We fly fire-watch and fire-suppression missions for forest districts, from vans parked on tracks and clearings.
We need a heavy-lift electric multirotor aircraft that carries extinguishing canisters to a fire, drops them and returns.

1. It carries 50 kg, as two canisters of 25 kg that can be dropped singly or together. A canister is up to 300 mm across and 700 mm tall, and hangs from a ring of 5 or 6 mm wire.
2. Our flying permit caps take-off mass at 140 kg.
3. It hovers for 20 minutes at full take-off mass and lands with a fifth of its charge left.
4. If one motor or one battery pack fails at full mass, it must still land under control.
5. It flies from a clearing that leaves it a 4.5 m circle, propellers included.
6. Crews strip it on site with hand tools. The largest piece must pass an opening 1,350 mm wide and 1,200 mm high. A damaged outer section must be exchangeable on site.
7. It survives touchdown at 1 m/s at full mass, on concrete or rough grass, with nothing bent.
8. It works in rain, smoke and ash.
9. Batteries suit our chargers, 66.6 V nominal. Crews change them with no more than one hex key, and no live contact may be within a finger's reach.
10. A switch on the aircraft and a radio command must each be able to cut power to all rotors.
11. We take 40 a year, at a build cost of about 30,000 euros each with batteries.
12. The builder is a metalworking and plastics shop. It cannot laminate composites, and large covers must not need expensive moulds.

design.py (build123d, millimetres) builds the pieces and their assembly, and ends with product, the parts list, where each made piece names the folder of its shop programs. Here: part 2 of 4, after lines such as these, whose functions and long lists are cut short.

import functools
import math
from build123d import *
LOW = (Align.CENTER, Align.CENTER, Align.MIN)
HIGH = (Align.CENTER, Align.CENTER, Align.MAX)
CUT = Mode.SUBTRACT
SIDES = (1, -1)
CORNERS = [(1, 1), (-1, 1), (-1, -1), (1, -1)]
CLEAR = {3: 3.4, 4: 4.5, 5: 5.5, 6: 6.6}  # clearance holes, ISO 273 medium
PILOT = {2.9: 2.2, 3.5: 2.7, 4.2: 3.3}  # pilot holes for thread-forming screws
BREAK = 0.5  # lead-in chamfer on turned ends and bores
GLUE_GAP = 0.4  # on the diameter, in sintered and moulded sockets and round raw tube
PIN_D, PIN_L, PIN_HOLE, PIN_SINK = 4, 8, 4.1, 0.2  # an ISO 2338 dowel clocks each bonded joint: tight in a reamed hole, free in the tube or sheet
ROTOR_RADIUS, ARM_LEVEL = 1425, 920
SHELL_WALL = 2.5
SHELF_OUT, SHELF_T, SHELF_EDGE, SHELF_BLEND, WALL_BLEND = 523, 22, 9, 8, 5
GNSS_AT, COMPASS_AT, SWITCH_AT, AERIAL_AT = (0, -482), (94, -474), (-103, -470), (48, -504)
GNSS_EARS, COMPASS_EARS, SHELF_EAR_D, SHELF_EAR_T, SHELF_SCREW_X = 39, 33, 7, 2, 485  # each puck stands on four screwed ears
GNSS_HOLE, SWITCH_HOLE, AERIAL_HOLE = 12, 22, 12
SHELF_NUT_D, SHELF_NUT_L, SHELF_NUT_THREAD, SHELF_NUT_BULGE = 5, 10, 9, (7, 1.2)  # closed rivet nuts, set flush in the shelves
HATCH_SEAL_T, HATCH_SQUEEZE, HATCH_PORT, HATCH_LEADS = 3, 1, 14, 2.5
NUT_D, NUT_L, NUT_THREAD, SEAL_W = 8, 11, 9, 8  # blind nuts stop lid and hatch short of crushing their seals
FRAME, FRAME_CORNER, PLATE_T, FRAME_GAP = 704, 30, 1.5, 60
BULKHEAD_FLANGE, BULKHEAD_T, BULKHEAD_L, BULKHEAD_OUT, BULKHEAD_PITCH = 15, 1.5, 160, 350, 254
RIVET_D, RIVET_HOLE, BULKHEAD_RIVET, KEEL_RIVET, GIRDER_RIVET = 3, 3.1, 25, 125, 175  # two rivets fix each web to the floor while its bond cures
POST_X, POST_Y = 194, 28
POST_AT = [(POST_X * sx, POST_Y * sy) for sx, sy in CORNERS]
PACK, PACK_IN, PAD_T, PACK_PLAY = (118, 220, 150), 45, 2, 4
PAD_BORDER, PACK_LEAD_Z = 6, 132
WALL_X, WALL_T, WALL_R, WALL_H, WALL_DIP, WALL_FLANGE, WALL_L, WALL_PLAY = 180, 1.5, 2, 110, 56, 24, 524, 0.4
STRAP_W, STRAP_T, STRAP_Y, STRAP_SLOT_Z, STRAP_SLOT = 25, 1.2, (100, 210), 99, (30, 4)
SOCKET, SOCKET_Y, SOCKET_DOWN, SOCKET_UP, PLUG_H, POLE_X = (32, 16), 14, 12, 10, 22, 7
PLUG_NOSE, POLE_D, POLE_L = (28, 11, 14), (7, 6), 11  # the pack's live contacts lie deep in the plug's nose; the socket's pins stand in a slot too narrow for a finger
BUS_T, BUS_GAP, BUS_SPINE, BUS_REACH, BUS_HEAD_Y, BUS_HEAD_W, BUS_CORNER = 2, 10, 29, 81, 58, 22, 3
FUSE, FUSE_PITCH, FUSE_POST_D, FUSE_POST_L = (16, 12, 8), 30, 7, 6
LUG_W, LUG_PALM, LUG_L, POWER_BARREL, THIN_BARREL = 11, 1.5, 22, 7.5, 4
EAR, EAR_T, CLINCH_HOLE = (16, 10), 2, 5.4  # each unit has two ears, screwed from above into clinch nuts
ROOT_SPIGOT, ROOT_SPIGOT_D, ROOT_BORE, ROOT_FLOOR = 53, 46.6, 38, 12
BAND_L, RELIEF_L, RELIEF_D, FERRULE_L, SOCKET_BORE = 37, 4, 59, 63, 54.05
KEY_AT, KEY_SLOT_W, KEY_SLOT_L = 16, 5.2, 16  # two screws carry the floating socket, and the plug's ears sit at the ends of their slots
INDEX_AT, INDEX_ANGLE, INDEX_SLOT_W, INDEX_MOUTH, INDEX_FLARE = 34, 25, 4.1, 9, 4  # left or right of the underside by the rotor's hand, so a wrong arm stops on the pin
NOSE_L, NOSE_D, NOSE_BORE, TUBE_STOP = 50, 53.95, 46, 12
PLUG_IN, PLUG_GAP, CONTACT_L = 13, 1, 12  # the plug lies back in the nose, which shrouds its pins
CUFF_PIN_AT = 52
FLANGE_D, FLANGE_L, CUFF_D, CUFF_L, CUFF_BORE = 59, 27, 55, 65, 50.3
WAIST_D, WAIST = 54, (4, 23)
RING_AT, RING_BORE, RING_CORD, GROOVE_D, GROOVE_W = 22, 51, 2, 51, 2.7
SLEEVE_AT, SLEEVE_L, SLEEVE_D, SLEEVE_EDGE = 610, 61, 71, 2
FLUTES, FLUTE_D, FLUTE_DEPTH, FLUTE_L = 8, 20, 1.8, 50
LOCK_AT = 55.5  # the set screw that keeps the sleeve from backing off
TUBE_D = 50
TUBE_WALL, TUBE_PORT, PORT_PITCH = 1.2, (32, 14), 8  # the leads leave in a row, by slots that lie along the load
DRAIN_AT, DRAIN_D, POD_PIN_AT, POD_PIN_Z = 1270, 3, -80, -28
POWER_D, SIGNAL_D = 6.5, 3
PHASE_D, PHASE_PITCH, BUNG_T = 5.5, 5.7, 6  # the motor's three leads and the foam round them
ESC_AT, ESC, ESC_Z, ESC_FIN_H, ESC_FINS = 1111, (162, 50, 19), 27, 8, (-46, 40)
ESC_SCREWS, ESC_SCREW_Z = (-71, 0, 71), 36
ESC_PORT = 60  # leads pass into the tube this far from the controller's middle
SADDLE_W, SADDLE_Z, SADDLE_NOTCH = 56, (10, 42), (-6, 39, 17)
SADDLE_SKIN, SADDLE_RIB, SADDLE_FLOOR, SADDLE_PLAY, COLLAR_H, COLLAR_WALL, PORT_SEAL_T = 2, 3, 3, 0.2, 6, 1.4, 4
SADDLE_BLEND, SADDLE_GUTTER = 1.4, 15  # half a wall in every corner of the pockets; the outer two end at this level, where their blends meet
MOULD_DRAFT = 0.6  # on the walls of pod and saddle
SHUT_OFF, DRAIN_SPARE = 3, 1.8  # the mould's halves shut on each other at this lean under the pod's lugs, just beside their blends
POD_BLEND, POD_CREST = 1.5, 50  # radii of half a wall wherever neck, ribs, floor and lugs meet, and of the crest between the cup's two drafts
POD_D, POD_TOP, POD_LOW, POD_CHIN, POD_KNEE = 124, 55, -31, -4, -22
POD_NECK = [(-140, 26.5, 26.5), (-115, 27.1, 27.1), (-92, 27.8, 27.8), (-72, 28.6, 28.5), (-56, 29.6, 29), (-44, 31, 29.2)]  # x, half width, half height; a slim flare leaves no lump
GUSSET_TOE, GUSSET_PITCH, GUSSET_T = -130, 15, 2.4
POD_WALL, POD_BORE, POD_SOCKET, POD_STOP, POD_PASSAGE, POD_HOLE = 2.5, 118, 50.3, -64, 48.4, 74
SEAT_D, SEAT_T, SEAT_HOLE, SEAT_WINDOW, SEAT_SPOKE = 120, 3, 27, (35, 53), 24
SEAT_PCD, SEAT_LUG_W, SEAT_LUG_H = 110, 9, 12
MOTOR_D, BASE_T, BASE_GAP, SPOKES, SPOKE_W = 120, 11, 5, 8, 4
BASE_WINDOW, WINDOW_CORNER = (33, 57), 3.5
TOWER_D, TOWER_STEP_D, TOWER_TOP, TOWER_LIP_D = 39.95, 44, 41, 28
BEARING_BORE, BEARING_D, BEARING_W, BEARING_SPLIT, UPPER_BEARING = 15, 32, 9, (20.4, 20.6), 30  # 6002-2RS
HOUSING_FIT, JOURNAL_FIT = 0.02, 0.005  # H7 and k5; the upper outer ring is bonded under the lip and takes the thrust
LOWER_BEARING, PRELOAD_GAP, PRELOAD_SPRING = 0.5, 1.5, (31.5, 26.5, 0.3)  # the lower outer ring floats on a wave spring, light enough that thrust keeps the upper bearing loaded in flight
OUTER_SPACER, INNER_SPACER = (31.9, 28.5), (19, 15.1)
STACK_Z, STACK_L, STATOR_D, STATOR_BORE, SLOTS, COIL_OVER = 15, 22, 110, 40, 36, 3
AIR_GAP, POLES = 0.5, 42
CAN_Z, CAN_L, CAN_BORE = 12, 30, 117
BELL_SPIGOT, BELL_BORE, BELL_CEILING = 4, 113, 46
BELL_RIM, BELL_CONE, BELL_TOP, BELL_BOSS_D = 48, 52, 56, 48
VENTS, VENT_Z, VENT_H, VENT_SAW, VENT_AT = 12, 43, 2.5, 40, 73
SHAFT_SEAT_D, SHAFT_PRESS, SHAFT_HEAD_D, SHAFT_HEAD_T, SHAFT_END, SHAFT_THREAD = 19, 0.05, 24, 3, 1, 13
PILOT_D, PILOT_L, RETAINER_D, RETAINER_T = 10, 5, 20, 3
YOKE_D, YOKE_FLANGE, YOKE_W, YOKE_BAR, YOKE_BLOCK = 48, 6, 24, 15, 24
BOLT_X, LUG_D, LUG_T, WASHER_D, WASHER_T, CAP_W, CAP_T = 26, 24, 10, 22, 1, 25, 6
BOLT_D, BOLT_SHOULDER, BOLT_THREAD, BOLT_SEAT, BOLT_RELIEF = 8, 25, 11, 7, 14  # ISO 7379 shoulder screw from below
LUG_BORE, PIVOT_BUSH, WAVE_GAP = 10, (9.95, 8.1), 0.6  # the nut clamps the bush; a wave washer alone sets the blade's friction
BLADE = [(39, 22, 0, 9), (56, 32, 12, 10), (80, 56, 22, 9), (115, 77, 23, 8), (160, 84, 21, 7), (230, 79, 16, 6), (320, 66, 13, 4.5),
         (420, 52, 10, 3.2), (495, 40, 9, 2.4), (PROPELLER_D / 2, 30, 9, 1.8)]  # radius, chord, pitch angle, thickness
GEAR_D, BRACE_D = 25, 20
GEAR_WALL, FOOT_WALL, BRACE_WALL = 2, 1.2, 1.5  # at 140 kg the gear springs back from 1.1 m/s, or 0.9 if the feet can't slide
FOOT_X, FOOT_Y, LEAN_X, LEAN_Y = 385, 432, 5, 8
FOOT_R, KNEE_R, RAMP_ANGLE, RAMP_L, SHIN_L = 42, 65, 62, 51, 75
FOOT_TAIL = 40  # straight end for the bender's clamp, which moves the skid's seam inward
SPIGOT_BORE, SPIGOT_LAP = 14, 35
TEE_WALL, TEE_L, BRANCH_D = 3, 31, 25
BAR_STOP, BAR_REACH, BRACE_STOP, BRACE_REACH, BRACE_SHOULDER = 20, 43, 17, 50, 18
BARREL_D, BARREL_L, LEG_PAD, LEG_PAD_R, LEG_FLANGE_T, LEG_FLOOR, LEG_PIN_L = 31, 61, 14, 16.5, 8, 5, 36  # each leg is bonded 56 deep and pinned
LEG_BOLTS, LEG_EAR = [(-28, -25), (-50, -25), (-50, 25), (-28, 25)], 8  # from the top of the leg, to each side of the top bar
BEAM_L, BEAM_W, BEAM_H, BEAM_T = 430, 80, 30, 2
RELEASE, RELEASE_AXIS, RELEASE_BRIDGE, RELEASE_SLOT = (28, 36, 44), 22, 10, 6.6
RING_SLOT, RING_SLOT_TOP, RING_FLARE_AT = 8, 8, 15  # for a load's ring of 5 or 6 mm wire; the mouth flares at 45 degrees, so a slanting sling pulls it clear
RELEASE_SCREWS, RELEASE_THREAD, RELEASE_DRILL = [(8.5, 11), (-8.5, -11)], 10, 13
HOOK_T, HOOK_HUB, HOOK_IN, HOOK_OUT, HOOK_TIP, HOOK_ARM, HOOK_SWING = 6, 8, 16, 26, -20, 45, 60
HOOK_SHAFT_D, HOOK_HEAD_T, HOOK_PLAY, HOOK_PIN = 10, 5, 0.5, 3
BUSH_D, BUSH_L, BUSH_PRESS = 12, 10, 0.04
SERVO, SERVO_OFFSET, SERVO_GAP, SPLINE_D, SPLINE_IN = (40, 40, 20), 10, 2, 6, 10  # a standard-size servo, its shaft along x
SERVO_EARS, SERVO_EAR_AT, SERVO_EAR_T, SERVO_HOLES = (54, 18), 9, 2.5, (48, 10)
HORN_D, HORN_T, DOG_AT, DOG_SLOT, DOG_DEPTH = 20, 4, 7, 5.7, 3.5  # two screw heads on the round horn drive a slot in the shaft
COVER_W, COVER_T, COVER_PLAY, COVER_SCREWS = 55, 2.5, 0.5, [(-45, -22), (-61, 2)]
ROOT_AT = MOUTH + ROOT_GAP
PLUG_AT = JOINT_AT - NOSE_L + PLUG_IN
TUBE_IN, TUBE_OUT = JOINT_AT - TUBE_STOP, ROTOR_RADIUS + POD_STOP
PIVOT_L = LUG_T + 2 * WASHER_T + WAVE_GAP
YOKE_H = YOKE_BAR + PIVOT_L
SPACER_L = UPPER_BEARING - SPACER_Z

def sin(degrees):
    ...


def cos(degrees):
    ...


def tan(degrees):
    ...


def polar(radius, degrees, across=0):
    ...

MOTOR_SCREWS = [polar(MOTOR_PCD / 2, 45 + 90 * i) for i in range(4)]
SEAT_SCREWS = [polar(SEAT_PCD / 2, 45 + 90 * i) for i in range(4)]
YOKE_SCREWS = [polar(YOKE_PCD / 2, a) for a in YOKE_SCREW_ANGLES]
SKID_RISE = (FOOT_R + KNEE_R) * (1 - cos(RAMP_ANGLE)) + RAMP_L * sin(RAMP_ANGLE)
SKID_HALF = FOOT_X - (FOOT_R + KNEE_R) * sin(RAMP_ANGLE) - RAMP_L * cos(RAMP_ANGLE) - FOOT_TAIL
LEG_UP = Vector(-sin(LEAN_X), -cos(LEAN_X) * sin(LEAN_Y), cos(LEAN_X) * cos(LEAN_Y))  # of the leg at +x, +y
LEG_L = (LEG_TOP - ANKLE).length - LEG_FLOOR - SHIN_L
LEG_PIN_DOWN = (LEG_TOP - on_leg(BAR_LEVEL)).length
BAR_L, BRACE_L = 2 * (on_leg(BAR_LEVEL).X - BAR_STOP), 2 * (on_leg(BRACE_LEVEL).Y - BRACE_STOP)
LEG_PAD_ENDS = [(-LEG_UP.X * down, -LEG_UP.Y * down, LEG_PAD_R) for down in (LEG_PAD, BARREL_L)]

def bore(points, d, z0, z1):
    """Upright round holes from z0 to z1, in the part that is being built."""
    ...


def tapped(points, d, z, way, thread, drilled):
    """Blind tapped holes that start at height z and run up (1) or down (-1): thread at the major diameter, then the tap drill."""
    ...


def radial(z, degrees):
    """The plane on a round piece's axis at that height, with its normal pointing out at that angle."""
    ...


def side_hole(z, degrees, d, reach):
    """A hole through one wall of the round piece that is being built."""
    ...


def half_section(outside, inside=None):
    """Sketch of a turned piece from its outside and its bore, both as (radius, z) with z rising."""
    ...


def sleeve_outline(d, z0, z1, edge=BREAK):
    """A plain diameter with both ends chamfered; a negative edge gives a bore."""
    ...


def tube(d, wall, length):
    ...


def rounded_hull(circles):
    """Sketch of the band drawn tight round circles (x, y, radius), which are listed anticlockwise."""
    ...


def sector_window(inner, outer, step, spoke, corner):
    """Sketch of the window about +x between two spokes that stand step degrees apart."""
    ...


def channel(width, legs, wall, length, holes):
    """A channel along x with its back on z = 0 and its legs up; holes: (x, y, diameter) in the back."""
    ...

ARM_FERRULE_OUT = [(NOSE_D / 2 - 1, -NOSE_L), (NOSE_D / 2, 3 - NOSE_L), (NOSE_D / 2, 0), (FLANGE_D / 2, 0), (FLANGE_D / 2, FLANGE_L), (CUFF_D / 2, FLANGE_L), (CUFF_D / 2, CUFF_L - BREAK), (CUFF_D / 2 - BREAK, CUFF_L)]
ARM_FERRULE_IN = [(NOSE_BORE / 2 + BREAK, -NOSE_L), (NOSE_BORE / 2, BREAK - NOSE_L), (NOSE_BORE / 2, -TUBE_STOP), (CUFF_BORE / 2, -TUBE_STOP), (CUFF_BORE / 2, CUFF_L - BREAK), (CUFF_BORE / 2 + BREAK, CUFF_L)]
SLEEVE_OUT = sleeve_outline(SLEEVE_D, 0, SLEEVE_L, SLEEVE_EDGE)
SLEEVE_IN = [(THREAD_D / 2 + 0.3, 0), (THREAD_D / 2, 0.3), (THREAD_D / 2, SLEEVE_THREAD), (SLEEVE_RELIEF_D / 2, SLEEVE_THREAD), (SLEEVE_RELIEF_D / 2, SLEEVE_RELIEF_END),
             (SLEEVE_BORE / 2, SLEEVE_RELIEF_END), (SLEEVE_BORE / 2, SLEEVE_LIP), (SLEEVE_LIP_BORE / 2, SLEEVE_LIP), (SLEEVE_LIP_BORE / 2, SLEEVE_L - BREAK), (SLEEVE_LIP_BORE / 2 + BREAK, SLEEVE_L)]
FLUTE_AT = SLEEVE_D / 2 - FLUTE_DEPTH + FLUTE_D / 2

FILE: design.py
def index_slot():
    """The slot for the index pin, seen from outside: x runs along the ferrule, and the flare goes on past the tip of the nose."""
    throat, end, past = INDEX_FLARE - NOSE_L, INDEX_AT - FERRULE_L + 1, 3
    mouth = INDEX_MOUTH / 2 + (INDEX_MOUTH - INDEX_SLOT_W) / 2 * past / INDEX_FLARE
    side = [(-NOSE_L - past, mouth), (throat, INDEX_SLOT_W / 2), (end, INDEX_SLOT_W / 2)]
    with BuildSketch() as slot:
        Polygon(*[(x, -y) for x, y in side], *side[::-1], align=None)
        with Locations((end, 0)):
            Circle(INDEX_SLOT_W / 2)
    return slot.sketch


def arm_ferrule(hand):
    slot = index_slot()
    with BuildPart() as ferrule:
        revolve(half_section(ARM_FERRULE_OUT, ARM_FERRULE_IN), Axis.Z)
        with BuildSketch(Plane.XY.offset(-RING_AT)):  # groove for O-ring 51 x 2
            Circle(FLANGE_D / 2)
            Circle(GROOVE_D / 2, mode=CUT)
        extrude(amount=GROOVE_W / 2, both=True, mode=CUT)
        with BuildSketch(Plane.XY.offset(WAIST[0])):
            Circle(FLANGE_D / 2 + 1)
            Circle(WAIST_D / 2, mode=CUT)
        extrude(amount=WAIST[1] - WAIST[0], mode=CUT)
        with Locations((0, 0, -NOSE_L)):
            Box(KEY_SLOT_W, FLANGE_D, KEY_SLOT_L, align=LOW, mode=CUT)
        extrude(radial(0, INDEX_ANGLE * hand) * slot, amount=FLANGE_D, mode=CUT)
        for s in SIDES:
            side_hole(CUFF_PIN_AT, 90 * s, PIN_D, CUFF_D)
    return ferrule.part


def make_arm_ferrule():
    return arm_ferrule(1)


def make_left_hand_arm_ferrule():
    return arm_ferrule(-1)


def make_lock_sleeve():
    with BuildPart() as sleeve:
        revolve(half_section(SLEEVE_OUT, SLEEVE_IN), Axis.Z)
        bore([polar(FLUTE_AT, (i + 0.5) * 360 / FLUTES) for i in range(FLUTES)], FLUTE_D, SLEEVE_L - FLUTE_L, SLEEVE_L)
        with Locations(Plane.YZ.shift_origin((0, 0, LOCK_AT))):
            Cylinder(2, SLEEVE_D, align=LOW, mode=CUT)
    return sleeve.part


TUBE_PORTS = [ESC_AT + ESC_PORT * s - TUBE_IN for s in SIDES]
TUBE_HOLES = [*((TUBE_STOP + CUFF_PIN_AT, 90 * s, PIN_HOLE) for s in SIDES), (ROTOR_RADIUS + POD_PIN_AT - TUBE_IN, 0, PIN_HOLE), (DRAIN_AT - TUBE_IN, 0, DRAIN_D)]  # height, angle, diameter


def make_arm_tube():
    blank = tube(TUBE_D, TUBE_WALL, TUBE_OUT - TUBE_IN)
    with BuildPart() as arm:
        add(blank)
        with BuildSketch(*[radial(z, 180) for z in TUBE_PORTS]):
            SlotOverall(*TUBE_PORT)
        extrude(amount=TUBE_D, mode=CUT)
        for z, angle, d in TUBE_HOLES:
            side_hole(z, angle, d, TUBE_D)
    return arm.part


PORT_ROOM = [size - GLUE_GAP - 2 * COLLAR_WALL for size in TUBE_PORT]


def port_seal(leads):
    """Shuts one of the saddle's collars round its three leads."""
    with BuildPart() as seal:
        with BuildSketch():
            SlotOverall(*[size - GLUE_GAP for size in PORT_ROOM])
        extrude(amount=PORT_SEAL_T)
        for i, d in enumerate(leads):
            bore([(PORT_PITCH * (i - 1), 0)], d, 0, PORT_SEAL_T)
    return seal.part


def make_supply_seal():
    return port_seal((POWER_D, SIGNAL_D, POWER_D))


def make_phase_seal():
    return port_seal((PHASE_D, PHASE_D, PHASE_D))


def make_lead_bung():
    """Shuts the tube's outer end against rain, and holds the motor's leads off its edge."""
    with BuildPart() as bung:
        with BuildSketch():
            Circle((TUBE_D - GLUE_GAP) / 2 - TUBE_WALL)
            SlotCenterToCenter(2 * PHASE_PITCH, PHASE_D, rotation=90, mode=CUT)
        extrude(amount=BUNG_T)
    return bung.part


SADDLE_PORTS = [(ESC_PORT * s, 0) for s in SIDES]
SADDLE_SIDE = SADDLE_W / 2 - (ESC_SCREW_Z - ESC_Z) * tan(MOULD_DRAFT)


def saddle_pockets():
    """Three pockets under the controller, which leave the cradle as a skin."""
    start, end, high = SADDLE_NOTCH
    rows = [(SADDLE_RIB - ESC[0] / 2, start - SADDLE_RIB, SADDLE_GUTTER), (start, end, high + SADDLE_FLOOR), (end + SADDLE_RIB, ESC[0] / 2 - SADDLE_RIB, SADDLE_GUTTER)]
    top = SADDLE_Z[1]
    flare = 2 * (top - ESC_Z) * tan(MOULD_DRAFT)
    with BuildPart() as pockets:
        for x0, x1, floor in rows:
            with BuildSketch(Plane((0, 0, top), x_dir=(1, 0, 0), z_dir=(0, 0, -1))):
                with Locations(((x0 + x1) / 2, 0)):
                    Rectangle(x1 - x0 + flare, ESC[1] + SADDLE_PLAY + flare)
            extrude(amount=top - floor, taper=MOULD_DRAFT)
        Cylinder(TUBE_D / 2 + SADDLE_SKIN + 0.3, ESC[0], rotation=(0, 90, 0), mode=CUT)
        fillet(pockets.edges().filter_by(lambda e: e.center().Z < top - 1), SADDLE_BLEND)
        split(bisect_by=Plane.XY.offset(ESC_Z), keep=Keep.BOTTOM)
        with BuildSketch():
            with Locations(*SADDLE_PORTS):
                SlotOverall(*TUBE_PORT)
        extrude(amount=ESC_Z, mode=CUT)
    return pockets.part


def moulded_saddle():
    pockets, (start, end, high) = saddle_pockets(), SADDLE_NOTCH
    with BuildPart() as saddle:
        for z in SADDLE_Z:
            with BuildSketch(Plane.XY.offset(ESC_Z)):
                Rectangle(ESC[0], SADDLE_W)
            extrude(amount=z - ESC_Z, taper=MOULD_DRAFT)
        with BuildSketch(Plane.XY.offset(ESC_Z)):
            Rectangle(ESC[0] + 2, ESC[1] + SADDLE_PLAY)
        extrude(amount=ESC[2], taper=-MOULD_DRAFT, mode=CUT)
        add(pockets, mode=CUT)
        Cylinder(TUBE_D / 2 + GLUE_GAP / 2, ESC[0] + 2, rotation=(0, 90, 0), mode=CUT)
        with BuildSketch(Plane.XY.offset(high)):
            with Locations(((start + end) / 2, 0)):
                Rectangle(end - start - 2 * SADDLE_RIB, SADDLE_W)
        extrude(amount=-high, taper=-20, mode=CUT)
        for size, draft, mode in (([size - GLUE_GAP for size in TUBE_PORT], MOULD_DRAFT, Mode.ADD), (PORT_ROOM, -MOULD_DRAFT, CUT)):  # collars locate the saddle and line the tube's slots
            with BuildSketch(Plane.XY.offset(ESC_Z)):
                with Locations(*SADDLE_PORTS):
                    SlotOverall(*size)
            extrude(amount=-COLLAR_H, taper=draft, mode=mode)
    return saddle.part


def make_controller_saddle():
    blank = moulded_saddle()
    with BuildPart() as saddle:
        add(blank)
        with Locations(*[Plane.XZ.shift_origin((x, 0, ESC_SCREW_Z)) for x in ESC_SCREWS]):
            Cylinder(CLEAR[3] / 2, SADDLE_W, mode=CUT)
    return saddle.part


def pod_cup(section, inset):
    """A turned section whose bottom rises toward the arm's tip."""
    with BuildPart() as cup:
        revolve(section, Axis.Z)
        split(bisect_by=Plane((POD_KNEE, 0, POD_LOW), z_dir=(POD_LOW - POD_CHIN, 0, POD_D / 2 - POD_KNEE)).offset(inset), keep=Keep.TOP)
    return cup.part


def pod_room():
    """The inside of the cup, with the recess for the motor seat."""
    floor, ledge, recess = POD_LOW + POD_WALL, POD_TOP - SEAT_T, (SEAT_D + GLUE_GAP) / 2
    blank = pod_cup(half_section([(POD_BORE / 2 - (ledge - floor) * tan(MOULD_DRAFT), floor), (POD_BORE / 2, ledge), (recess, ledge), (recess + 0.1, POD_TOP)]), POD_WALL)
    with BuildPart() as room:
        add(blank)
        fillet(room.edges().filter_by(GeomType.LINE, reverse=True).filter_by(lambda e: e.center().Z < 0), POD_BLEND)
    return room.part


def lug_columns(z, spare, depth, draft):
    """The outline of the four lugs for the seat's screws, with that much to spare at each side, drawn down from z."""
    width = SEAT_LUG_W + 2 * spare
    with BuildPart() as columns:
        with BuildSketch(Plane.XY.offset(z)):
            with PolarLocations((SEAT_PCD + SEAT_LUG_W) / 2 + spare / 2, 4, 45):
                SlotCenterToCenter(SEAT_LUG_W, width)
        extrude(amount=-depth, taper=-draft)
    return columns.part


def under_lugs():
    """The room under the lugs and their blends, which the mould forms through four drain holes in the floor."""
    top = POD_TOP - SEAT_T - SEAT_LUG_H
    height = top - POD_LOW + 1
    columns = lug_columns(top, DRAIN_SPARE, height, SHUT_OFF)
    with BuildPart() as room:
        add(columns)
        with Locations((0, 0, top)):
            Cone(POD_BORE / 2 + height * tan(MOULD_DRAFT), POD_BORE / 2, height, align=HIGH, mode=Mode.INTERSECT)
    return room.part


def seat_lugs():
    """They reach a little into the room under them, which trims them and their blends."""
    depth = SEAT_LUG_H + 2 * POD_BLEND
    columns = lug_columns(POD_TOP - SEAT_T, 0, depth, MOULD_DRAFT)
    with BuildPart() as lugs:
        add(columns)
        with Locations((0, 0, POD_TOP - SEAT_T)):
            Cylinder(SEAT_D / 2 - 0.5, depth, align=HIGH, mode=Mode.INTERSECT)
            with Locations(*SEAT_SCREWS):
                Cone(PILOT[4.2] / 2 - 0.1, PILOT[4.2] / 2, SEAT_LUG_H, align=HIGH, mode=CUT)
    return lugs.part


def pod_outside():
    """Twin gusset, flared neck and cup as one solid, blended where they meet."""
    with BuildSketch(Plane.XZ) as section:
        Polygon((0, POD_LOW), *[(POD_D / 2 - abs(z) * tan(MOULD_DRAFT), z) for z in (POD_LOW, 0, POD_TOP)], (0, POD_TOP), align=None)
        fillet(section.vertices().sort_by(Axis.X)[-1], POD_CREST)
    cup, root, head = pod_cup(section.sketch, 0), TUBE_D / 2 - 2, POD_TOP - SEAT_T
    with BuildPart() as gusset:
        with BuildSketch(Plane.YZ.offset(GUSSET_TOE)):
            with Locations(*[(GUSSET_PITCH / 2 * s, root) for s in SIDES]):
                Trapezoid(GUSSET_T + 2 * (POD_TOP - root) * tan(MOULD_DRAFT), POD_TOP - root, 90 - MOULD_DRAFT, align=(Align.CENTER, Align.MIN))
        extrude(amount=-GUSSET_TOE - POD_BORE / 2)
        split(bisect_by=Plane((GUSSET_TOE, 0, root), z_dir=(root - head, 0, -GUSSET_TOE - POD_D / 2)), keep=Keep.BOTTOM)
    with BuildPart() as neck:
        for x, wide, high in POD_NECK:
            with BuildSketch(Plane.YZ.offset(x)):
                Ellipse(high, wide, rotation=-90)
        loft()
    with BuildPart() as body:
        add([neck.part, cup, gusset.part])
        fillet(new_edges(neck.part, cup, gusset.part, combined=body.part), POD_BLEND)
    return body.part


def pod_blank():
    """Hollowed, with its lugs and drains, before the socket is formed."""
    outside, room, lugs, drains = pod_outside(), pod_room(), seat_lugs(), under_lugs()
    with BuildPart() as pod:
        add(outside)
        add(room, mode=CUT)
        add(lugs)
        fillet(pod.edges(Select.NEW).filter_by(lambda e: e.bounding_box().size.Z > SEAT_LUG_H), POD_BLEND)
        add(drains, mode=CUT)
        with Locations((0, 0, POD_LOW - 1)):  # lets in cooling air, and the key for the motor's screws
            Cone(POD_HOLE / 2, POD_HOLE / 2 - 1, -POD_LOW, align=LOW, mode=CUT)
    return pod.part


def socket_core(mouth, floor):
    """The room for the arm's tube, along x: from the mouth to a cone that stops the tube, and on into the cup for the leads."""
    start, step = POD_NECK[0][0], (floor - POD_PASSAGE) / 2 * tan(31)
    with BuildPart() as core:
        with BuildSketch():
            Polygon((start, 0), (start, mouth / 2), (POD_STOP, floor / 2), (POD_STOP + step, POD_PASSAGE / 2), (POD_STOP + 14, POD_PASSAGE / 2 - 0.2), (POD_STOP + 14, 0), align=None)
        revolve(axis=Axis.X)
    return core.part


def make_pod():
    blank, socket = pod_blank(), socket_core(POD_SOCKET, POD_SOCKET)
    with BuildPart() as pod:
        add(blank)
        add(socket, mode=CUT)
        with Locations(Plane.YZ.offset(POD_NECK[0][0])):
            Cone(POD_SOCKET / 2 + BREAK, POD_SOCKET / 2 - BREAK, 2 * BREAK, align=LOW, mode=CUT)
        bore([(POD_PIN_AT, 0)], PIN_HOLE, POD_LOW, 0)
    return pod.part


def make_motor_seat():
    window = sector_window(*SEAT_WINDOW, 90, SEAT_SPOKE, 4)
    with BuildPart() as seat:
        with BuildSketch():
            Circle(SEAT_D / 2)
            with PolarLocations(0, 4):
                add(window, mode=CUT)
        extrude(amount=SEAT_T)
        bore([(0, 0)], SEAT_HOLE, 0, SEAT_T)
        bore(MOTOR_SCREWS, CLEAR[5], 0, SEAT_T)
        bore(SEAT_SCREWS, 4.8, 0, SEAT_T)
    return seat.part


# ================================================================ Motor and propeller

BEARING_TOP = UPPER_BEARING + BEARING_W
CAN_TOP = CAN_Z + CAN_L
HOUSING_D, JOURNAL_D = BEARING_D + HOUSING_FIT, BEARING_BORE + JOURNAL_FIT
BASE_OUT = [*sleeve_outline(MOTOR_D, 0, BASE_T), (TOWER_STEP_D / 2, BASE_T), (TOWER_STEP_D / 2, STACK_Z), (TOWER_D / 2, STACK_Z), (TOWER_D / 2, TOWER_TOP - BREAK), (TOWER_D / 2 - BREAK, TOWER_TOP)]
BASE_IN = [(HOUSING_D / 2 + BREAK, 0), (HOUSING_D / 2, BREAK), (HOUSING_D / 2, BEARING_TOP), (TOWER_LIP_D / 2, BEARING_TOP), (TOWER_LIP_D / 2, TOWER_TOP)]
BELL_OUT = [(CAN_BORE / 2 - 0.4, CAN_TOP - BELL_SPIGOT), (CAN_BORE / 2 - 0.03, CAN_TOP - BELL_SPIGOT + 0.4), (CAN_BORE / 2 - 0.03, CAN_TOP), (MOTOR_D / 2, CAN_TOP), (MOTOR_D / 2, BELL_RIM - BREAK),
            (MOTOR_D / 2 - BREAK, BELL_RIM), (BELL_BOSS_D / 2, BELL_CONE), (BELL_BOSS_D / 2, BELL_TOP - BREAK), (BELL_BOSS_D / 2 - BREAK, BELL_TOP)]
BELL_IN = [(BELL_BORE / 2, CAN_TOP - BELL_SPIGOT), (BELL_BORE / 2, BELL_CEILING), (SHAFT_SEAT_D / 2, BELL_CEILING), (SHAFT_SEAT_D / 2, BELL_TOP - SHAFT_HEAD_T - BREAK), (SHAFT_SEAT_D / 2 + BREAK, BELL_TOP - SHAFT_HEAD_T),
           (SHAFT_HEAD_D / 2 + 0.2, BELL_TOP - SHAFT_HEAD_T), (SHAFT_HEAD_D / 2 + 0.2, BELL_TOP)]
CAN_OUT, CAN_IN = sleeve_outline(MOTOR_D, 0, CAN_L, 0.3), sleeve_outline(CAN_BORE, 0, CAN_L, -0.3)
SHAFT_OUT = [(JOURNAL_D / 2 - BREAK, SHAFT_END), (JOURNAL_D / 2, SHAFT_END + BREAK), (JOURNAL_D / 2, BEARING_TOP), (SHAFT_SEAT_D / 2 - 0.3, BEARING_TOP), ((SHAFT_SEAT_D + SHAFT_PRESS) / 2, BEARING_TOP + 1),
             ((SHAFT_SEAT_D + SHAFT_PRESS) / 2, BELL_TOP - SHAFT_HEAD_T), (SHAFT_HEAD_D / 2, BELL_TOP - SHAFT_HEAD_T), (SHAFT_HEAD_D / 2, BELL_TOP), (PILOT_D / 2 - 0.03, BELL_TOP),
             (PILOT_D / 2 - 0.03, BELL_TOP + PILOT_L - BREAK), (PILOT_D / 2 - BREAK, BELL_TOP + PILOT_L)]


def base_window():
    return sector_window(*BASE_WINDOW, 360 / SPOKES, SPOKE_W, WINDOW_CORNER)


def base_air_gap():
    """The same window, open to the outside under the rim."""
    return sector_window(BASE_WINDOW[0], MOTOR_D / 2 + 8, 360 / SPOKES, SPOKE_W, WINDOW_CORNER)


def make_motor_base():
    window, gap = base_window(), base_air_gap()
    with BuildPart() as base:
        revolve(half_section(BASE_OUT, BASE_IN), Axis.Z)
        for outline, depth in ((window, BASE_T), (gap, BASE_GAP)):
            with BuildSketch():
                with PolarLocations(0, SPOKES):
                    add(outline)
            extrude(amount=depth, mode=CUT)
        bore(MOTOR_SCREWS, 5, 0, BASE_T)
    return base.part


def make_rotor_bell():
    with BuildPart() as bell:
        revolve(half_section(BELL_OUT, BELL_IN), Axis.Z)
        bore([polar(VENT_AT, i * 360 / VENTS) for i in range(VENTS)], VENT_SAW, VENT_Z, VENT_Z + VENT_H)
        bore(YOKE_SCREWS, 4, BELL_CEILING, BELL_TOP)
    return bell.part


def make_rotor_can():
    with BuildPart() as can:
        revolve(half_section(CAN_OUT, CAN_IN), Axis.Z)
    return can.part


def make_rotor_shaft():
    with BuildPart() as shaft:
        revolve(half_section(SHAFT_OUT), Axis.Z)
        tapped([(0, 0)], 6, SHAFT_END, 1, SHAFT_THREAD, SHAFT_THREAD + 3)
    return shaft.part


def spacer_outlines(outer, inner, length):
    return sleeve_outline(outer, 0, length, 0.3), [(inner / 2, 0), (inner / 2, length)]


def spacer(outer, inner, length):
    with BuildPart() as ring:
        revolve(half_section(*spacer_outlines(outer, inner, length)), Axis.Z)
    return ring.part


def make_outer_spacer():
    return spacer(*OUTER_SPACER, SPACER_L - PRELOAD_GAP)


def make_inner_spacer():
    return spacer(*INNER_SPACER, SPACER_L)


def make_thrust_retainer():
    return spacer(RETAINER_D, CLEAR[6], RETAINER_T)


def make_blade_bush():
    return spacer(*PIVOT_BUSH, PIVOT_L)


def make_propeller_yoke():
    with BuildPart() as yoke:
        Cylinder(YOKE_D / 2, YOKE_FLANGE, align=LOW)
        with BuildSketch():  # the bar is full depth out to the pivots, where it bends most
            SlotCenterToCenter(2 * BOLT_X, YOKE_W)
        extrude(amount=YOKE_BAR)
        with BuildSketch(Plane.XY.offset(YOKE_BAR)):
            RectangleRounded(YOKE_BLOCK, YOKE_W, 3)
        extrude(amount=YOKE_H - YOKE_BAR)
        bore([(0, 0)], PILOT_D, 0, YOKE_H)
        chamfer(yoke.edges().group_by(Axis.Z)[0].filter_by(GeomType.CIRCLE).filter_by(lambda e: e.radius < PILOT_D), BREAK)
        bore(YOKE_SCREWS, CLEAR[4], 0, YOKE_FLANGE)
        bore([(BOLT_X * s, 0) for s in SIDES], BOLT_D, BOLT_SEAT, YOKE_BAR)
        bore([(BOLT_X * s, 0) for s in SIDES], BOLT_RELIEF, 0, BOLT_SEAT)
    return yoke.part


def make_yoke_cap():
    with BuildPart() as cap:
        with BuildSketch():
            RectangleRounded(2 * BOLT_X + CAP_W, CAP_W, 9)
        extrude(amount=CAP_T)
        bore([(BOLT_X * s, 0) for s in SIDES], BOLT_D, 0, CAP_T)
    return cap.part


def blade_section(radius, chord, pitch, thickness):
    """A cambered aerofoil across x, leading edge toward +y."""
    camber = 0.045 * chord * min(pitch / 7, 1)

    def point(s, face):
        ahead = (0.45 - s) * chord
        rise = camber * (4 * s * (1 - s) - 0.6) + face * thickness * 1.3 * math.sqrt(s) * (1 - s)
        return Vector(radius, ahead * cos(pitch) - rise * sin(pitch), ahead * sin(pitch) + rise * cos(pitch))

    return Wire([Edge.make_spline([point(s, face) for s in (0, 0.04, 0.15, 0.35, 0.6, 0.82, 1)], parameters=list(range(7))) for face in SIDES])


@functools.cache
def make_right_hand_blade():
    aerofoil = Solid.make_loft([blade_section(*row) for row in BLADE])
    with BuildPart() as blade:
        with BuildSketch():
            with Locations((BOLT_X + 4, 0)):
                SlotCenterToCenter(8, LUG_D)
        extrude(amount=LUG_T / 2, both=True)
        add(aerofoil)
        bore([(BOLT_X, 0)], LUG_BORE, -LUG_T, LUG_T)
    return blade.part


def make_left_hand_blade():
    right = make_right_hand_blade()
    with BuildPart() as blade:
        add(right)
        mirror(about=Plane.XZ, mode=Mode.REPLACE)
    return blade.part

# ================================================================ Landing gear

def make_foot():
    """From the skid down to the ground and up to the leg, bent in one plane; the origin is the lowest point of the centre line."""
    with BuildPart() as foot:
        with BuildLine(Plane.XZ) as path:
            Line((SKID_HALF - FOOT_X, SKID_RISE), (SKID_HALF - FOOT_X + FOOT_TAIL, SKID_RISE))
            CenterArc((SKID_HALF - FOOT_X + FOOT_TAIL, SKID_RISE - KNEE_R), KNEE_R, 90, -RAMP_ANGLE)
            PolarLine((-FOOT_R * sin(RAMP_ANGLE), FOOT_R * (1 - cos(RAMP_ANGLE))), RAMP_L, 180 - RAMP_ANGLE)
            CenterArc((0, FOOT_R), FOOT_R, 270 - RAMP_ANGLE, RAMP_ANGLE + 90 + LEAN_X)
            PolarLine((FOOT_R * cos(LEAN_X), FOOT_R * (1 + sin(LEAN_X))), SHIN_L, 90 + LEAN_X)
        with BuildSketch(Plane((SKID_HALF - FOOT_X, 0, SKID_RISE), z_dir=(1, 0, 0))):
            Circle(GEAR_D / 2)
            Circle(GEAR_D / 2 - FOOT_WALL, mode=CUT)
        sweep(path=path.wire())
    return foot.part


LEG_PIN_AT = LEG_L + LEG_FLOOR - LEG_PIN_DOWN


def make_leg():
    blank = tube(GEAR_D, GEAR_WALL, LEG_L)
    with BuildPart() as leg:
        add(blank)
        with Locations(radial(LEG_PIN_AT, 90)):
            Cylinder(PIN_HOLE / 2, 2 * GEAR_D, mode=CUT)
    return leg.part


def make_skid():
    return tube(GEAR_D, GEAR_WALL, 2 * SKID_HALF)


SPIGOT_IN_FOOT, SPIGOT_IN_LEG = (GEAR_D - 2 * wall - GLUE_GAP for wall in (FOOT_WALL, GEAR_WALL))
SPIGOT_OUT = [*sleeve_outline(SPIGOT_IN_FOOT, -SPIGOT_LAP, 0)[:2], (SPIGOT_IN_FOOT / 2, 0), (SPIGOT_IN_LEG / 2, 0), *sleeve_outline(SPIGOT_IN_LEG, 0, SPIGOT_LAP)[2:]]


def make_gear_spigot():
    """Joins a foot to its leg or to the skid, whose end stands on the step."""
    with BuildPart() as spigot:
        revolve(half_section(SPIGOT_OUT, [(SPIGOT_BORE / 2, -SPIGOT_LAP), (SPIGOT_BORE / 2, SPIGOT_LAP)]), Axis.Z)
    return spigot.part


def make_top_bar():
    return tube(BRACE_D, BRACE_WALL, BAR_L)


def make_cross_brace():
    return tube(BRACE_D, BRACE_WALL, BRACE_L)


def branch(rise):
    """The plane across a tee's branch, which points toward +x; rise is the sine of its slope."""
    return Plane((0, 0, 0), x_dir=(0, 1, 0), z_dir=(math.sqrt(1 - rise ** 2), 0, rise))


def tee_bores(collar_d, across, stop, reach):
    """The bores of the tee that is being built: along z for the leg, and along the branch for the brace."""
    with Locations(across.offset(stop)):
        Cylinder((BRACE_D + GLUE_GAP) / 2, reach, align=LOW, mode=CUT)
    with Locations(across.offset(reach)):
        Cone(BRACE_D / 2 - BREAK, BRACE_D / 2 + BREAK, 2 * BREAK, align=HIGH, mode=CUT)
    revolve(half_section(sleeve_outline(collar_d + GLUE_GAP, -TEE_L / 2, TEE_L / 2, -BREAK)), Axis.Z, mode=CUT)


BAR_BRANCH, BRACE_BRANCH = branch(-LEG_UP.X), branch(-LEG_UP.Y)


def make_bar_tee():
    """Sits on the barrel of the leg's socket."""
    with BuildPart() as tee:
        revolve(half_section(sleeve_outline(BARREL_D + 2 * TEE_WALL, -TEE_L / 2, TEE_L / 2, 1)), Axis.Z)
        with Locations(BAR_BRANCH):
            Cylinder(BRANCH_D / 2, BAR_REACH, align=LOW)
        tee_bores(BARREL_D, BAR_BRANCH, BAR_STOP, BAR_REACH)
        with Locations(radial(0, 90)):
            Cylinder(PIN_HOLE / 2, 2 * BARREL_D, mode=CUT)
    return tee.part


def brace_tee_outline():
    with BuildSketch() as outline:
        with Locations((BRACE_REACH / 2, 0)):
            SlotCenterToCenter(BRACE_REACH, GEAR_D + 2 * TEE_WALL)
    return outline.sketch


def make_brace_tee():
    outline = brace_tee_outline()
    with BuildPart() as tee:
        extrude(outline, amount=TEE_L / 2, both=True)
        split(bisect_by=BRACE_BRANCH.offset(BRACE_SHOULDER), keep=Keep.BOTTOM)
        with Locations(BRACE_BRANCH):
            Cylinder(BRANCH_D / 2, BRACE_REACH, align=LOW)
        tee_bores(GEAR_D, BRACE_BRANCH, BRACE_STOP, BRACE_REACH)
    return tee.part


def leg_flange():
    return rounded_hull([*LEG_PAD_ENDS, *[(*p, LEG_EAR) for p in LEG_BOLTS[::-1]]])


LEG_DOWN = Plane((0, 0, 0), x_dir=LEG_UP.cross(Vector(1, 0, 0)), z_dir=-LEG_UP)  # its x runs along the leg's pin


@functools.cache
def make_right_leg_socket():
    flange, pad = leg_flange(), rounded_hull(LEG_PAD_ENDS)
    with BuildPart() as socket:
        extrude(pad, amount=-2 * LEG_PAD)
        split(bisect_by=LEG_DOWN.offset(LEG_PAD), keep=Keep.BOTTOM)
        extrude(flange, amount=-LEG_FLANGE_T)
        with Locations(LEG_DOWN.offset(LEG_PAD)):
            Cylinder(BARREL_D / 2, BARREL_L - LEG_PAD, align=LOW)
        with Locations(LEG_DOWN.offset(LEG_FLOOR)):
            Cylinder((GEAR_D + GLUE_GAP) / 2, BARREL_L, align=LOW, mode=CUT)
        with Locations(LEG_DOWN.offset(BARREL_L)):
            Cone((GEAR_D + GLUE_GAP) / 2 - BREAK, (GEAR_D + GLUE_GAP) / 2 + BREAK, 2 * BREAK, align=HIGH, mode=CUT)
        with Locations(LEG_DOWN.offset(LEG_PIN_DOWN)):
            Cylinder(PIN_D / 2, 2 * BARREL_D, rotation=(0, 90, 0), mode=CUT)
        bore(LEG_BOLTS, CLEAR[6], -LEG_FLANGE_T, 0)
    return socket.part


def make_left_leg_socket():
    right = make_right_leg_socket()
    with BuildPart() as socket:
        add(right)
        mirror(about=Plane.XZ, mode=Mode.REPLACE)
    return socket.part


# ================================================================ Dropper; each release is drawn about its hook's axis, which is x

BEAM_HOLES = [*((x, y, CLEAR[6]) for x, y in POST_AT), (0, 0, HATCH_PORT),
              *(((POST_X + x) * s, y * s, CLEAR[5]) for s in SIDES for x, y in RELEASE_SCREWS), *(((POST_X + x) * s, y * s, 4) for s in SIDES for x, y in COVER_SCREWS)]
SHAFT_TIP = RELEASE[0] / 2 + HOOK_PLAY
HORN_FACE = -SHAFT_TIP - HOOK_HEAD_T - HOOK_PLAY
SERVO_FACE = HORN_FACE - HORN_T - SERVO_GAP
COVER_FACE = SERVO_FACE - SERVO_EAR_AT - SERVO_EAR_T
SERVO_SCREWS = [(SERVO_HOLES[0] / 2 * sy - SERVO_OFFSET, SERVO_HOLES[1] / 2 * sz) for sy, sz in CORNERS]
DOGS = [(DOG_AT * s, 0) for s in SIDES]


def make_dropper_beam():
    return channel(BEAM_W, BEAM_H, BEAM_T, BEAM_L, [(x, -y, d) for x, y, d in BEAM_HOLES])


def release_outline():
    """The release body seen along the hook's axis."""
    with BuildSketch() as outline:
        with Locations((0, RELEASE_AXIS)):
            Rectangle(*RELEASE[1:], align=(Align.CENTER, Align.MAX))
        fillet(outline.vertices().group_by(Axis.Y)[0], 4)
    return outline.sketch


def ring_slot():
    """The slot, open below, that takes the load's ring."""
    roof, flare = RING_SLOT_TOP + RING_SLOT / 2, RELEASE[2] - RELEASE_AXIS - RING_FLARE_AT + RING_SLOT
    side = [(RING_SLOT / 2 + flare, -RING_FLARE_AT - flare), (RING_SLOT / 2, -RING_FLARE_AT), (RING_SLOT / 2, -roof)]
    with BuildSketch() as slot:
        Polygon(*side, *[(-x, y) for x, y in side[::-1]], align=None)
        with Locations((0, -roof)):
            Circle(RING_SLOT / 2, mode=Mode.ADD)
    return slot.sketch


def make_release_body():
    outline, slot = release_outline(), ring_slot()
    with BuildPart() as body:
        extrude(Plane.YZ * outline, amount=RELEASE[0] / 2, both=True)
        extrude(Plane.YZ * slot, amount=RELEASE[0] / 2, both=True, mode=CUT)
        Cylinder(BUSH_D / 2, RELEASE[0], rotation=(0, 90, 0), mode=CUT)
        with Locations((0, 0, RELEASE_AXIS - RELEASE_BRIDGE)):
            Box(RELEASE_SLOT, RELEASE[1], RELEASE[2], align=HIGH, mode=CUT)
        tapped(RELEASE_SCREWS, 5, RELEASE_AXIS, -1, RELEASE_THREAD, RELEASE_DRILL)
    return body.part


def make_release_hook():
    """Drawn flat, hanging toward -y. The throat is an arc about the shaft, so a load can't turn the hook."""
    middle, finger = (HOOK_IN + HOOK_OUT) / 2, HOOK_OUT - HOOK_IN
    with BuildPart() as hook:
        with BuildSketch():
            Circle(HOOK_HUB)
            SlotArc(Edge.make_circle(middle, start_angle=270 + HOOK_TIP, end_angle=270 + HOOK_ARM), finger)
            with Locations(Rot(0, 0, HOOK_ARM - 90)):
                Rectangle(middle, finger - 0.2, align=(Align.MIN, Align.CENTER))
            Circle(HOOK_SHAFT_D / 2, mode=CUT)
        extrude(amount=HOOK_T)
        with Locations((0, 0, HOOK_T / 2)):
            Cylinder(HOOK_PIN / 2, 2 * HOOK_HUB + 1, rotation=(0, 90, 0), mode=CUT)
    return hook.part


HOOK_SHAFT_OUT = [*sleeve_outline(HORN_D, -SHAFT_TIP - HOOK_HEAD_T, 0)[:2], (HORN_D / 2, -SHAFT_TIP), (HOOK_SHAFT_D / 2 - 0.02, -SHAFT_TIP), *sleeve_outline(HOOK_SHAFT_D - 0.04, 0, SHAFT_TIP)[2:]]


def make_hook_shaft():
    with BuildPart() as shaft:
        revolve(half_section(HOOK_SHAFT_OUT), Axis.Z)
        with Locations((0, 0, -SHAFT_TIP - HOOK_HEAD_T)):
            Box(HORN_D, DOG_SLOT, DOG_DEPTH, align=LOW, mode=CUT)
        Cylinder(HOOK_PIN / 2, HOOK_SHAFT_D, rotation=(90, 0, 0), mode=CUT)
    return shaft.part


def make_servo_cover():
    """Holds the servo by its ears and covers it from there back."""
    depth = SERVO[0] - SERVO_EAR_AT - SERVO_EAR_T + COVER_PLAY
    with BuildPart() as cover:
        with Locations((COVER_FACE, -SERVO_OFFSET, RELEASE_AXIS)):
            Box(depth + COVER_T, COVER_W, RELEASE_AXIS + SERVO[2] / 2 + COVER_T, align=(Align.MAX, Align.CENTER, Align.MAX))
        fillet(cover.edges().filter_by(Axis.X).group_by(Axis.Z)[0], 2)
        with Locations(Plane.YZ.offset(COVER_FACE)):
            with Locations((-SERVO_OFFSET, 0)):
                Box(SERVO[1] + COVER_PLAY, SERVO[2] + COVER_PLAY, depth, align=HIGH, mode=CUT)
            with Locations(*SERVO_SCREWS):
                Cylinder(PILOT[2.9] / 2, 9, align=HIGH, mode=CUT)
            Cylinder(4, depth + COVER_T, align=HIGH, mode=CUT)  # for the servo's lead and plug
        bore(COVER_SCREWS, PILOT[3.5], RELEASE_AXIS - 9, RELEASE_AXIS)
    return cover.part


# ================================================================ Bought parts

def screw(d, length, head_d, head_h, dome=False):
    with BuildPart() as part:
        rim = [(head_d / 2, 0), (head_d / 2, 0.15 * head_h), (0.43 * head_d, 0.55 * head_h), (0.27 * head_d, head_h)] if dome else [(head_d / 2, 0), (head_d / 2, 0.9 * head_h), (0.45 * head_d, head_h)]
        revolve(half_section([(0.39 * d, -length), (d / 2, 0.12 * d - length), (d / 2, 0), *rim]), Axis.Z)
        with BuildSketch(Plane.XY.offset(head_h)):
            RegularPolygon((0.3 if dome else 0.4) * d, 6, major_radius=False)
        extrude(amount=-0.55 * head_h, mode=CUT)
    return part.part


def button_screw(d, length):
    return screw(d, length, 1.9 * d if d < 6 else 10.5, 0.55 * d, dome=True)


def cap_screw(d, length):
    return screw(d, length, {3: 5.5, 4: 7, 5: 8.5, 6: 10}[d], d)


def ring(outer, inner, height):
    return tube(outer, (outer - inner) / 2, height)


def rod(d, length, align=LOW):
    with BuildPart() as part:
        Cylinder(d / 2, length, align=align)
    return part.part


def turned(outside, inside=None):
    with BuildPart() as part:
        revolve(half_section(outside, inside), Axis.Z)
    return part.part


def dowel(length):
    return turned(sleeve_outline(PIN_D, 0, length, 0.4))


def lock_nut(d, flats, hexagon, height):
    with BuildPart() as nut:
        with BuildSketch():
            RegularPolygon(flats / 2, 6, major_radius=False)
        extrude(amount=hexagon)
        with Locations((0, 0, hexagon)):
            Cone(0.47 * flats, 0.4 * flats, height - hexagon, align=LOW)
        bore([(0, 0)], d, 0, height)
    return nut.part


def make_rivet():
    head, high, grip = 0.875 * RIVET_D, 0.6 * RIVET_D, PLATE_T + BULKHEAD_T
    return turned([(head / 3, -grip - high), (head, -grip), (RIVET_D / 2, -grip), (RIVET_D / 2, 0), (head, 0), (head / 3, high)])


def make_blade_bolt():
    """The head bears on z = 0, and the shoulder points up."""
    shoulder, tip = BOLT_D / 2 - 0.015, BOLT_SHOULDER + BOLT_THREAD
    with BuildPart() as bolt:
        revolve(half_section([(6, -5.5), (6.5, -5), (6.5, 0), (shoulder, 0), (shoulder, BOLT_SHOULDER), (3, BOLT_SHOULDER), (3, tip - 0.7), (2.3, tip)]), Axis.Z)
        with BuildSketch(Plane.XY.offset(-5.5)):
            RegularPolygon(2, 6, major_radius=False)
        extrude(amount=3.3, mode=CUT)
    return bolt.part


def make_bearing_spring():
    """Three waves, which press 0.1 into the spacer and into the ring."""
    outer, inner, thick = PRELOAD_SPRING
    rise = (PRELOAD_GAP + 0.2 - thick) / 2
    rims = [Edge.make_spline([(*polar(d / 2, a), rise * (1 + cos(3 * a)) - 0.1) for a in range(0, 360, 15)], periodic=True, parameters=list(range(25))) for d in (outer, inner)]
    with BuildPart() as spring:
        add(Solid.extrude(Face.make_surface_from_curves(*rims), (0, 0, thick)))
    return spring.part


def make_o_ring():
    with BuildPart() as seal:
        Torus((RING_BORE + RING_CORD) / 2, RING_CORD / 2)
    return seal.part


def grommet(hole, sheet, leads=None):
    """An open grommet, or one that closes round leads (x, y, diameter)."""
    r = hole / 2
    with BuildPart() as part:
        revolve(half_section([(r + 2, -1.5), (r + 2, 0), (r, 0), (r, sheet), (r + 2, sheet), (r + 2, sheet + 1.5)]), Axis.Z)
        for x, y, d in leads or [(0, 0, hole - 4)]:
            bore([(x, y)], d, -1.5, sheet + 1.5)
    return part.part


def blind_nut(flange, at, thickness):
    """A closed M5 nut with its mouth on z = 0 and a flange for bonding."""
    with BuildPart() as nut:
        Cylinder(NUT_D / 2, NUT_L, align=LOW)
        with Locations((0, 0, at)):
            Cylinder(flange / 2, thickness, align=LOW)
        bore([(0, 0)], 5, 0, NUT_THREAD)
    return nut.part


def make_shelf_nut():
    """A closed M3 rivet nut with its mouth on z = 0, bulged behind the wall."""
    with BuildPart() as nut:
        Cylinder(SHELF_NUT_D / 2, SHELF_NUT_L, align=HIGH)
        with Locations((0, 0, -SHELL_WALL)):
            Cylinder(SHELF_NUT_BULGE[0] / 2, SHELF_NUT_BULGE[1], align=HIGH)
        bore([(0, 0)], 3, -SHELF_NUT_THREAD, 0)
    return nut.part


def clinch_nut(d, hole, body):
    return turned([(hole / 2, -0.9), (hole / 2, 0), (body / 2, 0), (body / 2, 2)], [(d / 2, -0.9), (d / 2, 2)])


def make_fuse_post():
    """A brass insert whose head brings the fuse's outer tab level with the plate."""
    return turned([(5, 0), (5, BUS_T), (FUSE_POST_D / 2, BUS_T), (FUSE_POST_D / 2, BUS_T + FUSE_POST_L)], [(2.5, 0), (2.5, BUS_T + FUSE_POST_L)])


def make_fuse():
    """Its tabs bear on z = 0, with the first hole at the origin and the second along x."""
    with BuildPart() as fuse:
        with Locations((FUSE_PITCH / 2, 0)):
            Box(FUSE_PITCH + LUG_W, LUG_W, LUG_PALM, align=HIGH)
            Box(*FUSE, align=HIGH)
        bore([(0, 0), (FUSE_PITCH, 0)], CLEAR[5], -LUG_PALM, 0)
    return fuse.part


def lug(barrel):
    """Its palm bears on z = 0, and its barrel points along x."""
    with BuildPart() as part:
        with BuildSketch():
            with Locations((1, 0)):
                SlotCenterToCenter(2, LUG_W)
            Rectangle(LUG_L / 2, barrel / 2, align=(Align.MIN, Align.CENTER))
        extrude(amount=-LUG_PALM)
        with Locations(Plane.YZ.shift_origin((0, 0, -barrel / 2 - 0.1)).offset(LUG_L)):
            Cylinder(barrel / 2, LUG_L - 9, align=HIGH)
        bore([(0, 0)], CLEAR[5], -LUG_PALM, 0)
    return part.part


def bearing_ring(outer, inner):
    return turned(sleeve_outline(outer, 0, BEARING_W, 0.3), sleeve_outline(inner, 0, BEARING_W, -0.3))


def make_stator():
    with BuildPart() as stator:
        with BuildSketch():
            Circle(38)
            Circle(33, mode=CUT)
            with PolarLocations(0, 3):
                Rectangle(68, 3)
            Circle(STATOR_BORE / 2 + 3)
            Circle(STATOR_BORE / 2, mode=CUT)
            with PolarLocations(STATOR_D / 2 - 1.7, SLOTS):
                Rectangle(3, 7.4)
        extrude(amount=STACK_L)
        with Locations((0, 0, STACK_L / 2)):
            with PolarLocations(44.8, SLOTS):
                Box(14.6, 6, STACK_L + 2 * COIL_OVER)
        Cone(STATOR_BORE / 2 + BREAK, STATOR_BORE / 2 - BREAK, 2 * BREAK, align=LOW, mode=CUT)
    return stator.part


def make_magnet_ring():
    inner = STATOR_D / 2 + AIR_GAP
    with BuildPart() as magnets:
        with BuildSketch():
            Circle(CAN_BORE / 2 - 0.04)
            Circle(inner, mode=CUT)
            with PolarLocations(inner, POLES):
                Rectangle(4.6, 1.5, mode=CUT)
        extrude(amount=STACK_L)
    return magnets.part


def make_speed_controller():
    fins_from, fins_to = ESC_FINS
    with BuildPart() as esc:
        with BuildSketch(Plane.XY.offset(ESC_Z)):
            RectangleRounded(*ESC[:2], 2)
        extrude(amount=ESC[2])
        with Locations(((fins_from - 2 - ESC[0] / 2) / 2, 0, ESC_Z + ESC[2])):  # capacitor cover
            Box(fins_from - 2 + ESC[0] / 2 - 1, ESC[1] - 2, ESC_FIN_H, align=LOW)
        with Locations(((fins_from + fins_to) / 2, 0, ESC_Z + ESC[2])):
            with GridLocations((fins_to - fins_from) / 10, ESC[1] / 6 + 0.4, 10, 6):
                Box(5.5, 4, ESC_FIN_H, align=LOW)
        with Locations(*[Plane((x, s * ESC[1] / 2, ESC_SCREW_Z), z_dir=(0, -s, 0)) for x in ESC_SCREWS for s in SIDES]):
            Cylinder(1.5, 7, align=LOW, mode=CUT)
    return esc.part


CONTACTS = [(0, 7.5, 6), (0, -7.5, 6), (10, 0, 7)]  # plus, minus and the insert with four signal contacts
ARM_SOCKET_L, ARM_PLUG_L = 28, 20


def make_arm_socket():
    """Floats 0.2 each way in the root's bore and one degree on its two screws, and comes out when they are drawn."""
    with BuildPart() as socket:
        revolve(half_section(sleeve_outline(ROOT_BORE - 0.4, -ARM_SOCKET_L, 0, 1)), Axis.Z)
        for x, y, d in CONTACTS:
            bore([(x, y)], d + 0.06, -CONTACT_L, 0)
            with Locations((x, y)):
                Cone(d / 2, d / 2 + 1, 1, align=HIGH, mode=CUT)
        with Locations(*[radial(ROOT_AT + KEY_AT - PLUG_AT + PLUG_GAP, 90 * s).offset(14.5) for s in SIDES]):
            Cylinder(2.3, 6, align=LOW, mode=CUT)
    return socket.part


def make_arm_plug():
    with BuildPart() as plug:
        Cylinder(NOSE_BORE / 2 - 0.1, ARM_PLUG_L, align=LOW)
        Box(KEY_SLOT_W - 0.1, NOSE_D - 2, KEY_SLOT_L - PLUG_IN, align=LOW)
        for x, y, d in CONTACTS:
            with Locations((x, y)):
                Cylinder(d / 2, CONTACT_L, align=HIGH)
        chamfer(plug.edges().group_by(Axis.Z)[0], 1)
    return plug.part


def make_battery_pack():
    with BuildPart() as pack:
        with BuildSketch():
            RectangleRounded(*PACK[:2], 6)
        extrude(amount=PACK[2])
        with BuildSketch(Plane.XY.offset(PACK[2] - 34)):  # seam of the case's lid
            Rectangle(*PACK[:2])
            RectangleRounded(PACK[0] - 2, PACK[1] - 2, 5, mode=CUT)
        extrude(amount=1.5, mode=CUT)
        with BuildSketch(Plane.XY.offset(PACK[2])):  # sunk handle
            with GridLocations(44, 0, 2, 1):
                RectangleRounded(24, 76, 8)
        extrude(amount=-16, mode=CUT)
        with BuildSketch(Plane.XZ.offset(PACK[1] / 2)):  # charge gauge and on button, toward the channel
            with Locations((-34, PACK_LEAD_Z)):
                RectangleRounded(34, 20, 3)
            with Locations((34, PACK_LEAD_Z)):
                Circle(8)
        extrude(amount=2)
    return pack.part


def make_battery_strap():
    """Lies over a group of packs; each end is looped through a wall's slot and back on itself."""
    inner, top, eye = 1.5 * PACK[0], PAD_T + PACK[2], STRAP_SLOT_Z + STRAP_SLOT[1] / 2
    out = WALL_X + WALL_T + STRAP_T
    with BuildPart() as strap:
        with BuildSketch(Plane.XZ):
            Polygon((0, top), (inner, top), (inner, eye - STRAP_T), (out, eye - STRAP_T), (out, WALL_H + 2), (inner + STRAP_T, WALL_H + 16), (inner + STRAP_T, top + STRAP_T), (0, top + STRAP_T), align=None)
            Polygon((inner + STRAP_T, eye), (out - STRAP_T, eye), (out - STRAP_T, WALL_H + 1), (inner + STRAP_T, WALL_H + 11), align=None, mode=CUT)
            mirror(about=Plane.YZ)
        extrude(amount=STRAP_W / 2, both=True)
        with Locations((PACK[0] / 2, 0, top + STRAP_T)):
            Box(34, STRAP_W + 6, 7, align=LOW)
    return strap.part


def make_battery_socket():
    nose, deep = PLUG_NOSE[:2], SOCKET_UP - PLUG_NOSE[2]
    with BuildPart() as socket:
        with BuildSketch(Plane.XY.offset(-SOCKET_DOWN)):
            RectangleRounded(*SOCKET, 3)
        extrude(amount=SOCKET_DOWN + SOCKET_UP)
        with BuildSketch():
            RectangleRounded(SOCKET[0] + 12, SOCKET[1] + 6, 4)
        extrude(amount=2)
        with BuildSketch(Plane.XY.offset(deep)):
            RectangleRounded(*[size + 0.2 for size in nose], 2)
        extrude(amount=PLUG_NOSE[2], mode=CUT)
        for s, d in zip(SIDES, POLE_D):
            with Locations((POLE_X * s, 0, deep)):
                Cylinder(d / 2, POLE_L, align=LOW)
    return socket.part


def make_battery_plug():
    with BuildPart() as plug:
        with BuildSketch():
            RectangleRounded(*SOCKET, 3)
        extrude(amount=PLUG_H)
        with BuildSketch():
            RectangleRounded(*PLUG_NOSE[:2], 2)
        extrude(amount=-PLUG_NOSE[2])
        for s, d in zip(SIDES, POLE_D):
            bore([(POLE_X * s, 0)], d, -PLUG_NOSE[2], 0)
    return plug.part


def avionics_case(size, fins=0, screwed=True):
    with BuildPart() as case:
        with BuildSketch():
            RectangleRounded(*size[:2], 4)
        extrude(amount=size[2])
        chamfer(case.edges().group_by(Axis.Z)[-1], 1)
        if fins:
            with Locations((0, 0, size[2])):
                with GridLocations(size[0] / (fins + 2), 0, fins, 1):
                    Box(3, size[1] - 16, 3, align=HIGH, mode=CUT)
        if screwed:
            with BuildSketch():
                RectangleRounded(EAR[0], size[1] + 2 * EAR[1], 3)
                with GridLocations(0, size[1] + EAR[1], 1, 2):
                    Circle(CLEAR[4] / 2, mode=CUT)
            extrude(amount=EAR_T)
    return case.part


def puck(outline, ears):
    """A turned housing on four ears, with a neck for its lead."""
    with BuildPart() as part:
        revolve(half_section([(5.8, -3), (5.8, 0), *outline]), Axis.Z)
        with BuildSketch():
            with PolarLocations(ears - SHELF_EAR_D / 2, 4, 45):
                SlotCenterToCenter(SHELF_EAR_D, SHELF_EAR_D)
            with PolarLocations(ears, 4, 45):
                Circle(CLEAR[3] / 2, mode=CUT)
        extrude(amount=SHELF_EAR_T)
    return part.part


def make_satellite_antenna():
    return puck([(33, 0), (33, 3), (27, 4), (27, 11), (35, 13), (35, 19), (33, 22), (26, 24)], GNSS_EARS)


def make_compass():
    return puck([(28, 0), (28, 17), (25, 20)], COMPASS_EARS)


def make_rod_antenna():
    return turned([(2, -214), (3, -210), (6, -120), (6, -30), (4.5, -28), (4.5, -20), (7, -18), (7, -5), (9, -5), (9, -1.5), (13, -1.5), (13, 0), (5.8, 0), (5.8, 7)])


def make_switch_panel():
    with BuildPart() as panel:
        with BuildSketch():
            RectangleRounded(42, 58, 3)
        extrude(amount=2)
        with Locations((0, 0, 2)):
            with GridLocations(0, 26, 1, 2):
                Box(28, 16, 2, align=LOW)
        Cylinder(SWITCH_HOLE / 2 - 0.2, 3, align=HIGH)
    return panel.part


def make_antenna_tape():
    """A strip over the satellite antenna and down the front of the shelf; the origin is the antenna's foot."""
    front = -SHELF_OUT - GNSS_AT[1]
    line = [(35, 13), (35, 19), (33, 22), (26, 24), (-26, 24), (-33, 22), (-35, 19), (front, -8), (front, -SHELF_T / 2 - 1)]
    with BuildPart() as tape:
        with BuildSketch(Plane.YZ):
            Polygon(*line, *[(y + math.copysign(0.5, y), z + 0.5) for y, z in line[::-1]], align=None)
        extrude(amount=9, both=True)
    return tape.part


def make_vision_unit():
    with BuildPart() as unit:
        with BuildSketch():
            RectangleRounded(44, 90, 6)
        extrude(amount=-22)
        Cylinder(GNSS_HOLE / 2 - 0.2, 3, align=LOW)
        with Locations(*[(0, 28 * s, -22) for s in SIDES]):
            Cylinder(8, 4, align=HIGH)
    return unit.part


def make_servo_case():
    with BuildPart() as case:
        with Locations((SERVO_FACE - SERVO[0] / 2, -SERVO_OFFSET, 0)):
            Box(*SERVO)
        fillet(case.edges().filter_by(Axis.X), 1.5)
        with BuildSketch(Plane.YZ.offset(COVER_FACE)):
            with Locations((-SERVO_OFFSET, 0)):
                RectangleRounded(*SERVO_EARS, 1)
            with Locations(*SERVO_SCREWS):
                Circle(1.6, mode=CUT)
        extrude(amount=SERVO_EAR_T)
        with Locations(Plane.YZ.offset(SERVO_FACE)):
            Cylinder(SPLINE_D / 2 + 0.03, SPLINE_IN, align=HIGH, mode=CUT)
    return case.part
